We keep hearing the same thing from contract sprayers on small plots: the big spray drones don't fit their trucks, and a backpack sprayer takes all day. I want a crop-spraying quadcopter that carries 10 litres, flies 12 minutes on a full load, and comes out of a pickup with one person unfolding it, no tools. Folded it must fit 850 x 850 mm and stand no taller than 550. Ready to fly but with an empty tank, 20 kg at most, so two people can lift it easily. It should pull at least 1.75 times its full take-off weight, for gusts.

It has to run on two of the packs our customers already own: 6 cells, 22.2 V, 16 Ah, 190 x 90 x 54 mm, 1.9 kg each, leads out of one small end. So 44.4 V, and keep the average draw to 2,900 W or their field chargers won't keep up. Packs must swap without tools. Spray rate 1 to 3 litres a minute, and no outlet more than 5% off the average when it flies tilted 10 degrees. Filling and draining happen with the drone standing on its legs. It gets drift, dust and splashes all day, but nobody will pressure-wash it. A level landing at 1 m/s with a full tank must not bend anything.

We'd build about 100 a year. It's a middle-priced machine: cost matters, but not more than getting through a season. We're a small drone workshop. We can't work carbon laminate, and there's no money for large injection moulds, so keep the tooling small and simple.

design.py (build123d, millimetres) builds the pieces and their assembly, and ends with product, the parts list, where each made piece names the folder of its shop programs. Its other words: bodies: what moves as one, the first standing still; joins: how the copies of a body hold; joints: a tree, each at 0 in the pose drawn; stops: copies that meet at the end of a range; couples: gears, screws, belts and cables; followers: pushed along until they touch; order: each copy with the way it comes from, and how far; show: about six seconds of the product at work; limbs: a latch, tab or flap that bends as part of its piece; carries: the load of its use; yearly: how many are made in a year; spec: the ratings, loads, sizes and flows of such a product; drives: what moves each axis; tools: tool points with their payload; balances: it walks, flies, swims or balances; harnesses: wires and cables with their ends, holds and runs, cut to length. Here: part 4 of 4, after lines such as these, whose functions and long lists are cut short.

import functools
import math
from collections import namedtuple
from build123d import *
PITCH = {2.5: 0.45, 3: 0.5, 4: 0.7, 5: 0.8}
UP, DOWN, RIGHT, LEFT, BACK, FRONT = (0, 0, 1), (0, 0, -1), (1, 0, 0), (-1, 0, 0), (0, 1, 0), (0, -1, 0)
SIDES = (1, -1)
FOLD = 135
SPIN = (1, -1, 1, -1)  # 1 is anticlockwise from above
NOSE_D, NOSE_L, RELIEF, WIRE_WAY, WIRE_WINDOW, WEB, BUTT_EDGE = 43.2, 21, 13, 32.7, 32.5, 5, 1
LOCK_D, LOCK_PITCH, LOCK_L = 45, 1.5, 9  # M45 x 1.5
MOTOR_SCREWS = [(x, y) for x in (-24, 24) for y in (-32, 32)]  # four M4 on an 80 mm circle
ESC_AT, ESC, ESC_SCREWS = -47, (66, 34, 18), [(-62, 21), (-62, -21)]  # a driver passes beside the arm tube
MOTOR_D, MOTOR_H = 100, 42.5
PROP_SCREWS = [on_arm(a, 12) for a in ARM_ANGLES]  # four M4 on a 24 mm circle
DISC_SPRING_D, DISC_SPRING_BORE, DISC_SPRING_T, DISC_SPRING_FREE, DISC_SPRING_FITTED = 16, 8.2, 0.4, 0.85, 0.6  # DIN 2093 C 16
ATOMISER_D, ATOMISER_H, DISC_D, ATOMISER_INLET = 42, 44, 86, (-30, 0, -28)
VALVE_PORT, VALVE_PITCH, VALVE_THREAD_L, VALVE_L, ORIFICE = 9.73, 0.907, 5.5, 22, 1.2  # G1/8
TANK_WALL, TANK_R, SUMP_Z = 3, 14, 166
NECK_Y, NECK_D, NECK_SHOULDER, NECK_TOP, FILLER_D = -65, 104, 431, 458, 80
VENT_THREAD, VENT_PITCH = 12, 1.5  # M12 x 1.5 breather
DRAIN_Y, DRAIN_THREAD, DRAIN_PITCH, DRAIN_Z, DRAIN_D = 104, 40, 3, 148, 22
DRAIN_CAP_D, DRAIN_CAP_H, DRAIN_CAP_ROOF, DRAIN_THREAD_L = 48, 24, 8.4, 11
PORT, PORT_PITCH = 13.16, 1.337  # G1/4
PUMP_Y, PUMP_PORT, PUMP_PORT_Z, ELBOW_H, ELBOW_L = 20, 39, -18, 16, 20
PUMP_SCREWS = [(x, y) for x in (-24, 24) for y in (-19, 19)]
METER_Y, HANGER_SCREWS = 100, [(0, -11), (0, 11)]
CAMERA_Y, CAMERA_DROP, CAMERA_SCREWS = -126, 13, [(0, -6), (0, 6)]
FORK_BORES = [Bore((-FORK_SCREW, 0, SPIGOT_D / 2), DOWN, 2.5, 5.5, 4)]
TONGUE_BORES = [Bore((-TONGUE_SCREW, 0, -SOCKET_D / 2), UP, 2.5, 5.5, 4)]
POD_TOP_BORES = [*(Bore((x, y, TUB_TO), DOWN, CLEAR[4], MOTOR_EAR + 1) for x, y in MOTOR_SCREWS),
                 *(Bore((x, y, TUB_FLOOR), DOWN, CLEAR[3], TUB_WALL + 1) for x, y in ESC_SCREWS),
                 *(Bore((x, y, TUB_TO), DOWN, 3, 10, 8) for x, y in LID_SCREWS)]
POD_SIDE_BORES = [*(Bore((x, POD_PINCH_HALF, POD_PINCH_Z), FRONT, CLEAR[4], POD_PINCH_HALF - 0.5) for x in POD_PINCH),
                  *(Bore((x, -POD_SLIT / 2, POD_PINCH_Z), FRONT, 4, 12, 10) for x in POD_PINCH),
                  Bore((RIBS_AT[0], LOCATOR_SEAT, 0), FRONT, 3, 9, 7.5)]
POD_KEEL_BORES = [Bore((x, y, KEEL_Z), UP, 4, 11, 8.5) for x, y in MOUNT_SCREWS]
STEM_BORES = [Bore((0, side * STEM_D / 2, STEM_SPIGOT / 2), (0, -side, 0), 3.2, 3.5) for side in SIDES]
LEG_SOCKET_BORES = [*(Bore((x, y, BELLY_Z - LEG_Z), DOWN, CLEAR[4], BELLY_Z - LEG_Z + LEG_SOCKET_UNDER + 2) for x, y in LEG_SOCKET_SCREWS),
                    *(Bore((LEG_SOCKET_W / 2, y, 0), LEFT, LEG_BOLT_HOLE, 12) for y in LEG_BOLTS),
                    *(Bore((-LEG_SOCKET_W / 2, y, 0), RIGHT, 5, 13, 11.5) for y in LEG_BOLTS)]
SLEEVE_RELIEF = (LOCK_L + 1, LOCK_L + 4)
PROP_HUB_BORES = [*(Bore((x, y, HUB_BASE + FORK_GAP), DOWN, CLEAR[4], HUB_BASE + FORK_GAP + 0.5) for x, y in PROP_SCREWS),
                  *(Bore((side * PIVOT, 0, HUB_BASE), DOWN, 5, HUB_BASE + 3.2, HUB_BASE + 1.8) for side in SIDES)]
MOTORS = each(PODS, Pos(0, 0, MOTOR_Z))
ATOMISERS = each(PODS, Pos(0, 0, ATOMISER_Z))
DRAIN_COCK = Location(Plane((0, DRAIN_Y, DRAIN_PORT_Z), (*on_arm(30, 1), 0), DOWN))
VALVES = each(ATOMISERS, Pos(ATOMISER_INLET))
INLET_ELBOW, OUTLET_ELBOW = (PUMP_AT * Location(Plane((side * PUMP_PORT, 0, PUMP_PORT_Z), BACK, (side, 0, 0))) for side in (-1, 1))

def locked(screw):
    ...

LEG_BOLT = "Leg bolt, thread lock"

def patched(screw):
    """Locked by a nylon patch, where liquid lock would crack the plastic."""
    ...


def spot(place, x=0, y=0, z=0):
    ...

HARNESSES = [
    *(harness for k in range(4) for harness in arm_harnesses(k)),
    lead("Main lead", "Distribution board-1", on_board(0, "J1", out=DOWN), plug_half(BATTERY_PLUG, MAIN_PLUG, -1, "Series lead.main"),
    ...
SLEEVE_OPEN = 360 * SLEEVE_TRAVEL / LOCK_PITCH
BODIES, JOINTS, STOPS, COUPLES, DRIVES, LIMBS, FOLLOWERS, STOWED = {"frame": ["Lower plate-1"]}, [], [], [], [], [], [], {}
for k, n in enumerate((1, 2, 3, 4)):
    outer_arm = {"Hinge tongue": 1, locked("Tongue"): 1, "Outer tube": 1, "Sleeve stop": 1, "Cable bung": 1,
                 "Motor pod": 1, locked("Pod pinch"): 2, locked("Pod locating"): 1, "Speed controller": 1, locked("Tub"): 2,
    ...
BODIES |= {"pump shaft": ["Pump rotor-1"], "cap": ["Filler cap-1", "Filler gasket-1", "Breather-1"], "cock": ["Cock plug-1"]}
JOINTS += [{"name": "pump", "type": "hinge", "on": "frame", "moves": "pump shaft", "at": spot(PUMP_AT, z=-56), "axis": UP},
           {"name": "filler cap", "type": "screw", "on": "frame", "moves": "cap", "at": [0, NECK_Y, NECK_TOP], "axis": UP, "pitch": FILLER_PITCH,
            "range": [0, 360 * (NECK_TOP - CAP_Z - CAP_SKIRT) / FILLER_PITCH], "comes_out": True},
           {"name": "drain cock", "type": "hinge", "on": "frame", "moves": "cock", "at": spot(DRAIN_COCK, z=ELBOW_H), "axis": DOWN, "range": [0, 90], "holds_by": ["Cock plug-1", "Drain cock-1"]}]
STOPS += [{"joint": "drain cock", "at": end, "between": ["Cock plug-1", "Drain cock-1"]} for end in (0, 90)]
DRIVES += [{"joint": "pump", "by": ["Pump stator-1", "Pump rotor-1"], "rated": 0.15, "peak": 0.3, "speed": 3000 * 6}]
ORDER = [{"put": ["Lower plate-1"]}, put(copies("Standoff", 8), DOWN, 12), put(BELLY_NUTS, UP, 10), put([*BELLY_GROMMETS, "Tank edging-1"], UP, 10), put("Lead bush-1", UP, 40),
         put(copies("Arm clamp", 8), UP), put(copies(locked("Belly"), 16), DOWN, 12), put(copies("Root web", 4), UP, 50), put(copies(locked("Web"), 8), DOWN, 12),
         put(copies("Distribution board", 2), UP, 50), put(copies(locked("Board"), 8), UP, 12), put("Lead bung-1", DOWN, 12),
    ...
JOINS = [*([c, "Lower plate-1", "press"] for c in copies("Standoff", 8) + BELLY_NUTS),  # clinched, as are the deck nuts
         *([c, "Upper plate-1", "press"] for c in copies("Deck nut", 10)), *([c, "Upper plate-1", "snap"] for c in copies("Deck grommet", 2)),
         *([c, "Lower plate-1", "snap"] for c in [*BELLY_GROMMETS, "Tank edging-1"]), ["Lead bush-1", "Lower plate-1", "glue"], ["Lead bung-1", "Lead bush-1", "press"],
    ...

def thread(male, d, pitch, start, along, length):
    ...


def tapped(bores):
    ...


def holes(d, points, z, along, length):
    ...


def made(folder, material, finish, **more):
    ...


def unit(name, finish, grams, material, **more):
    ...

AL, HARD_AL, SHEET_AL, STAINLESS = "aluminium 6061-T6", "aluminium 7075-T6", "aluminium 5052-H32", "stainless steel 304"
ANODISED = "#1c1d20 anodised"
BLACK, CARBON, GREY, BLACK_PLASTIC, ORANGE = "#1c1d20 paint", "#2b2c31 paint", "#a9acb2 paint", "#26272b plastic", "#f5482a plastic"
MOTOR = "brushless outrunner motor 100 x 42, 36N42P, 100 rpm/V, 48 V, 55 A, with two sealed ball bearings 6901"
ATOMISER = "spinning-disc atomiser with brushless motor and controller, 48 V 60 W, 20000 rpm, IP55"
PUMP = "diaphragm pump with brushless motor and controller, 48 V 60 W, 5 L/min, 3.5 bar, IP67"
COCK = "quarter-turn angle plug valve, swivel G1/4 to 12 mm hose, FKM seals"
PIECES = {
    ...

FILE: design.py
    "Drain cap": made("drain_cap", "PP", "#d9b9a0 plastic", threads=[thread(False, DRAIN_THREAD, DRAIN_PITCH, (0, 0, 0), UP, DRAIN_THREAD_L), thread(False, PORT, PORT_PITCH, (0, 0, DRAIN_CAP_H), DOWN, DRAIN_CAP_ROOF)]),
    "Filler gasket": made("filler_gasket", "foam", "black rubber"),  # closed-cell FKM sponge
    "Drain gasket": made("drain_gasket", "foam", "black rubber"),  # closed-cell FKM sponge
    "Inner tube": made("inner_tube", AL, CARBON),
    "Outer tube": made("outer_tube", AL, CARBON),
    "Hinge fork": made("hinge_fork", HARD_AL, ANODISED, threads=[thread(True, LOCK_D, LOCK_PITCH, (-NOSE_L, 0, 0), LEFT, LOCK_L), *tapped(FORK_BORES)]),
    "Hinge tongue": made("hinge_tongue", HARD_AL, ANODISED, threads=tapped(TONGUE_BORES)),
    "Lock sleeve": made("lock_sleeve", HARD_AL, ANODISED, threads=[thread(False, LOCK_D, LOCK_PITCH, (0, 0, 0), UP, SLEEVE_RELIEF[0])]),
    **{f"{use} bung": made(f"{use.lower()}_bung", "rubber EPDM", "black rubber") for use in ("Cable", "Root", "Lead")},
    "Sleeve stop": made("sleeve_stop", "PA12", BLACK_PLASTIC),
    "Clip collar": made("clip_collar", "PA12", BLACK_PLASTIC),
    "Arm clip": made("arm_clip", "PA12", BLACK_PLASTIC),
    "Motor pod": made("motor_pod", "aluminium A356", GREY, threads=tapped(POD_TOP_BORES + POD_SIDE_BORES + POD_KEEL_BORES)),
    "Pod lid": made("pod_lid", AL, GREY),
    "Lamp lens": made("lamp_lens", "PC", "#4fe0a0 plastic"),  # translucent green
    "Lamp board": made("lamp_board", "FR4", "white plastic"),
    "Propeller hub": made("propeller_hub", HARD_AL, "aluminium", threads=tapped(PROP_HUB_BORES)),
    "Hub cap": made("hub_cap", HARD_AL, "aluminium"),
    "Pivot bush": made("pivot_bush", "stainless steel 303", "stainless steel"),
    "CCW propeller blade": made("ccw_blade", "PA6-GF30", "#3a3c42 plastic"),
    "CW propeller blade": made("cw_blade", "PA6-GF30", "#3a3c42 plastic"),
    "Nozzle mount": made("nozzle_mount", AL, "aluminium"),
    "Stem flange": made("stem_flange", AL, ANODISED),
    "Nozzle stem": made("nozzle_stem", AL, ANODISED),
    "Skid": made("skid", AL, CARBON),
    "Skid foot": made("skid_foot", "rubber EPDM", "black rubber"),
    "Leg socket": made("leg_socket", AL, ANODISED, threads=tapped(LEG_SOCKET_BORES)),
    "Battery tray": made("battery_tray", SHEET_AL, ANODISED),
    "Battery mat": made("battery_mat", "rubber EPDM", "black rubber"),
    "Pack sill": made("pack_sill", "PA12", BLACK_PLASTIC),

    "Pack backstop": made("pack_backstop", "PA12", BLACK_PLASTIC),
    "Balance dock": made("balance_dock", "PA12", "white plastic"),
    "Distribution board": made("distribution_board", "FR4", "black plastic"),
    "Lead bush": made("lead_bush", "PA12", BLACK_PLASTIC),
    "Mast foot": made("mast_foot", "PA12", BLACK_PLASTIC),
    "Mast": made("mast", HARD_AL, "aluminium"),
    "Puck seat": made("puck_seat", "PA12", BLACK_PLASTIC),
    "Motor base": unit(MOTOR, GREY, 62, AL, threads=holes(4, MOTOR_SCREWS, 0, UP, 7)),
    "Motor stator": unit(MOTOR, "steel", 140, "electrical steel M270-35A"),
    "Motor winding": unit(MOTOR, "copper", 100, "copper"),
    "Bearing outer ring": unit(MOTOR, "steel", 7, "stainless steel 420"),
    "Bearing inner ring": unit(MOTOR, "steel", 4, "stainless steel 420"),
    "Motor bell": unit(MOTOR, GREY, 78, AL, threads=holes(4, PROP_SCREWS, MOTOR_H, DOWN, 8)),
    "Motor rotor": unit(MOTOR, BLACK, 106, "stainless steel 430"),
    "Motor circlip": unit(MOTOR, "steel", 1, STAINLESS),
    "Speed controller": unit("potted sensorless speed controller (ESC) 12S, 80 A, with 5 V lamp output", GREY, 80, AL, threads=holes(3, ESC_SCREWS, 0, UP, 7)),
    "Atomiser shell": unit(ATOMISER, "#8f909e paint", 120, AL,
                           threads=[*(thread(False, 3, PITCH[3], b.at, b.along, 9.5) for b in STEM_BORES), thread(False, VALVE_PORT, VALVE_PITCH, ATOMISER_INLET, DOWN, VALVE_THREAD_L + 1.5)]),
    "Atomiser stator": unit(ATOMISER, "copper", 65, "copper"),
    "Atomiser disc": unit(ATOMISER, "#9a9aa4 plastic", 60, "acetal (POM)"),
    "Pump housing": unit(PUMP, BLACK_PLASTIC, 170, "PP", threads=[*holes(3, PUMP_SCREWS, 0, DOWN, 8), *(thread(False, PORT, PORT_PITCH, (s * PUMP_PORT, 0, PUMP_PORT_Z), (-s, 0, 0), 10) for s in SIDES)]),
    "Pump stator": unit(PUMP, "copper", 120, "copper"),
    "Pump rotor": unit(PUMP, "steel", 90, STAINLESS),
    **{f"{use} elbow": unit(f"push-in swivel elbow G1/4 for {hose} mm hose", "#d5d9e0 plastic", grams, "acetal (POM)", threads=[thread(True, PORT, PORT_PITCH, (0, 0, 0), DOWN, 7.5)])
       for use, hose, grams in (("Suction", 12, 12), ("Pressure", 8, 9))},
    "Filter": unit("in-line strainer, 50 mesh, for 12 mm hose", BLACK_PLASTIC, 35, "PP", threads=holes(3, HANGER_SCREWS, 0, DOWN, 8)),
    "Drain cock": unit(COCK, "#d5d9e0 plastic", 18, "PP", threads=[thread(True, PORT, PORT_PITCH, (0, 0, 0), DOWN, 7.5)]),
    "Cock plug": unit(COCK, BLACK_PLASTIC, 4, "acetal (POM)"),
    "Flow meter": unit("turbine flow meter 0.3 to 6 L/min, 5 V, for 8 mm hose", "#4a4c52 plastic", 35, "acetal (POM)", threads=holes(3, HANGER_SCREWS, 0, DOWN, 8)),
    "Check valve": unit(f"anti-drip check valve G1/8 for 8 mm hose, opens at 0.15 bar, FKM seal, with {ORIFICE} mm metering orifice", BLACK_PLASTIC, 5, "acetal (POM)",
                        threads=[thread(True, VALVE_PORT, VALVE_PITCH, (0, 0, 0), DOWN, VALVE_THREAD_L)]),
    "Hose tee": unit("push-in tee for 8 mm hose, with fixing lug", BLACK_PLASTIC, 11, "acetal (POM)"),
    "Breather": unit("tank breather valve M12 x 1.5", "white plastic", 3, "PP", threads=[thread(True, VENT_THREAD, VENT_PITCH, (0, 0, 0), DOWN, 6)]),
    "Dark battery": unit("lithium-polymer battery 6S 22.2 V 16 Ah 15C with balance lead, black wrap", "#303338 plastic", 1900, "PVC"),
    "Blue battery": unit("lithium-polymer battery 6S 22.2 V 16 Ah 15C with balance lead, blue wrap", "#4b55a0 plastic", 1900, "PVC"),
    "Tall strap": unit("hook-and-loop strap 20 x 350", "black fabric", 7, "fabric"),
    "Wide strap": unit("hook-and-loop strap 20 x 350 mm", "black fabric", 7, "fabric"),
    "Flight controller": unit("cased flight controller with gyros, accelerometers and barometer, 5 V 5 W", "#3b4452 paint", 85, AL),
    "Damping pad": unit("self-adhesive silicone damping pad 14 x 40 x 4", "grey rubber", 2, "silicone"),
    "Power module": unit("power module, 12 to 60 V in, 5 V 3 A out, with voltage sensing", BLACK, 40, AL),
    "Radio": unit("12-channel 2.4 GHz radio with telemetry and video, 5 V 3 W", BLACK_PLASTIC, 25, "ABS"),
    "Camera": unit("forward camera 5 V 1 W, IP65", BLACK_PLASTIC, 18, "ASA", threads=holes(3, CAMERA_SCREWS, 0, DOWN, 7.5)),
    "Aerial": unit("2.4 GHz whip antenna with M6 bulkhead stud and coax lead", "black rubber", 14, "TPU", threads=[thread(True, 6, 1, (0, 0, 0), UP, 9)]),
    "GNSS puck": unit("GNSS receiver with compass, CAN, 5 V 0.5 W", "white plastic", 36, "ASA"),
    **{name: unit(f"sealing grommet for an 18 mm hole and {leads}", "black rubber", 2, "rubber EPDM")
       for name, leads in (("Grommet", "one 4 mm lead"), ("Pump grommet", "two 4 mm leads"), ("Camera grommet", "leads of 4 and 2.6 mm"))},
    "Tank edging": unit("rubber U edge trim for 3 mm sheet, cut to length", "black rubber", 17, "rubber EPDM"),
    "Rim seal": unit("self-adhesive closed-cell EPDM foam tape 3 x 2, cut to length", "black rubber", 1, "foam"),
    "Deck grommet": unit("oblong rubber grommet for a 30 x 40 mm hole", "black rubber", 2, "rubber EPDM"),
    "Disc spring": unit(f"disc spring DIN 2093 C 16 x 8.2 x 0.4, free height {DISC_SPRING_FREE}", "stainless steel", 0.5, STAINLESS),
    "Hinge pin": unit("hardened stainless pin 5 x 24, knurled at one end", "stainless steel", 3.7, "stainless steel 420"),
    "Lead grommet": unit("push-in rubber grommet, bore 7, for a 10 mm hole", "black rubber", 0.4, "rubber EPDM"),
    **{name: {"bought": size, "material": STAINLESS, "finish": "stainless steel"} for size, names in {
        "ISO7380 M3x8": [*map(locked, ("Belly", "Deck", "Arm locating", "Pod locating", "Tub", "Lid", "Stem")),
                         patched("Canopy"), locked("Tank clamp"), patched("Hanger"), patched("Tee"), locked("Board"), patched("Camera")],
        "ISO7380 M3x12": [locked("Mast"), "Flange screw"], "ISO7380 M4x8": [locked("Tray")], "ISO7380 M4x10": [locked("Web")], "ISO7380 M5x20": [locked("Pivot")],
        "ISO4762 M3x16": [locked("Clamp pinch")], "ISO4762 M4x10": [locked("Mount")], "ISO4762 M4x16": [locked("Pod pinch")], "ISO4762 M4x25": [locked("Hub")],
        "ISO4762 M4x12": [locked("Motor")], "ISO4762 M4x30": [locked("Leg")], "ISO4762 M5x40": [LEG_BOLT],
        "ISO4026 M2.5x4": [locked("Fork"), locked("Tongue")], "TAPPING 2.9x9.5": ["Panel screw", "Clip screw", "Guide screw"],
        "ISO10511 M3": ["Flange nut"], "ISO4035 M6": ["Aerial nut"]}.items() for name in names},  # the aerial's nut gets thread lock too
    # Hardened, so that they clinch in 7075
    **{name: {"bought": size, "material": "stainless steel 420", "finish": "stainless steel"}
       for name, size in (("Deck nut", "CLINCH M3"), ("Tee nut", "CLINCH M3"), ("Tray nut", "CLINCH M4"), ("Leg nut", "CLINCH M4"), ("Standoff", "STANDOFF M3x8"))},
    "Canopy insert": {"bought": "INSERT M3x4"},
    "Sleeve O-ring": {"bought": "ORING 40x1.5", "material": "rubber FKM"},
    "Friction washer": unit("PTFE thrust washer 8.2 x 22 x 0.5", "white plastic", 0.4, "PTFE"),
    "Spring shim": unit("hard stainless shim washer 8.2 x 22 x 1", "stainless steel", 2.6, "stainless steel 420"),
}


def spraying(turns):
    """Rotors, discs and pump after so many turns of the rotors."""
    return {**{f"rotor {k + 1}": 360 * turns * SPIN[k] + STOWED[f"rotor {k + 1}"] for k in range(4)}, **{f"atomiser {k + 1}": 720 * turns for k in range(4)}, "pump": 360 * turns}


def all_arms(joint, value):
    return {joint.format(n): value for n in (1, 2, 3, 4)}


BLADES_IN = {name: angle for name, angle in STOWED.items() if name.startswith("blade")}
product = {
    "name": "Agricultural spraying quadcopter drone, 10 litres",
    "yearly": 100,
    "pieces": PIECES, "bodies": BODIES, "joins": JOINS, "joints": JOINTS, "stops": STOPS, "couples": COUPLES, "drives": DRIVES, "order": ORDER, "harnesses": HARNESSES,
    "limbs": LIMBS, "followers": FOLLOWERS,
    "balances": True,
    "tools": [{"on": "Tank-1", "at": [0, 20, SUMP_Z], "payload_kg": 10}],
    "carries": [{"on": ["Tank-1"], "newtons": 100}],
    "show": [{"light": True, "seconds": 0.3},
             {"move": spraying(6), "seconds": 3, "steady": True},
             {"move": {**BLADES_IN, **all_arms("arm lock {}.turn", SLEEVE_OPEN)}, "seconds": 1},
             {"move": all_arms("arm fold {}", FOLD), "seconds": 1.2},
             {"move": all_arms("arm fold {}", 0), "seconds": 1},
             {"move": {**dict.fromkeys(BLADES_IN, 0), **all_arms("arm lock {}.turn", 0)}, "seconds": 0.8}],
    "spec": {"grams": 16000, "volts": 44.4, "watts": 2900, "run_hours": 0.2, "use": "outdoor", "rpm": 2700,
             "loads": [{"on": "Motor pod-1", "newtons": 137, "way": UP, "at": spot(MOTORS[0])}],  # a rotor's full thrust
             "flows": [{"of": "water", "bar": 0.03, "in": [0, NECK_Y, NECK_SHOULDER], "out": spot(DRAIN_COCK, ELBOW_L - 2, 0, ELBOW_H), "bore": 6,
                        "open": {"drain cock": 0}, "shut": {"drain cock": 90}},
                       {"of": "water", "bar": 3.5, "in": spot(INLET_ELBOW, ELBOW_L - 2, 0, ELBOW_H), "out": spot(OUTLET_ELBOW, ELBOW_L - 2, 0, ELBOW_H), "bore": 4},
                       {"of": "water", "bar": 3.5, "in": spot(VALVES[0], z=VALVE_L - 2), "out": spot(ATOMISERS[0], -6, 0, -ATOMISER_H - 2), "bore": ORIFICE}]},
}
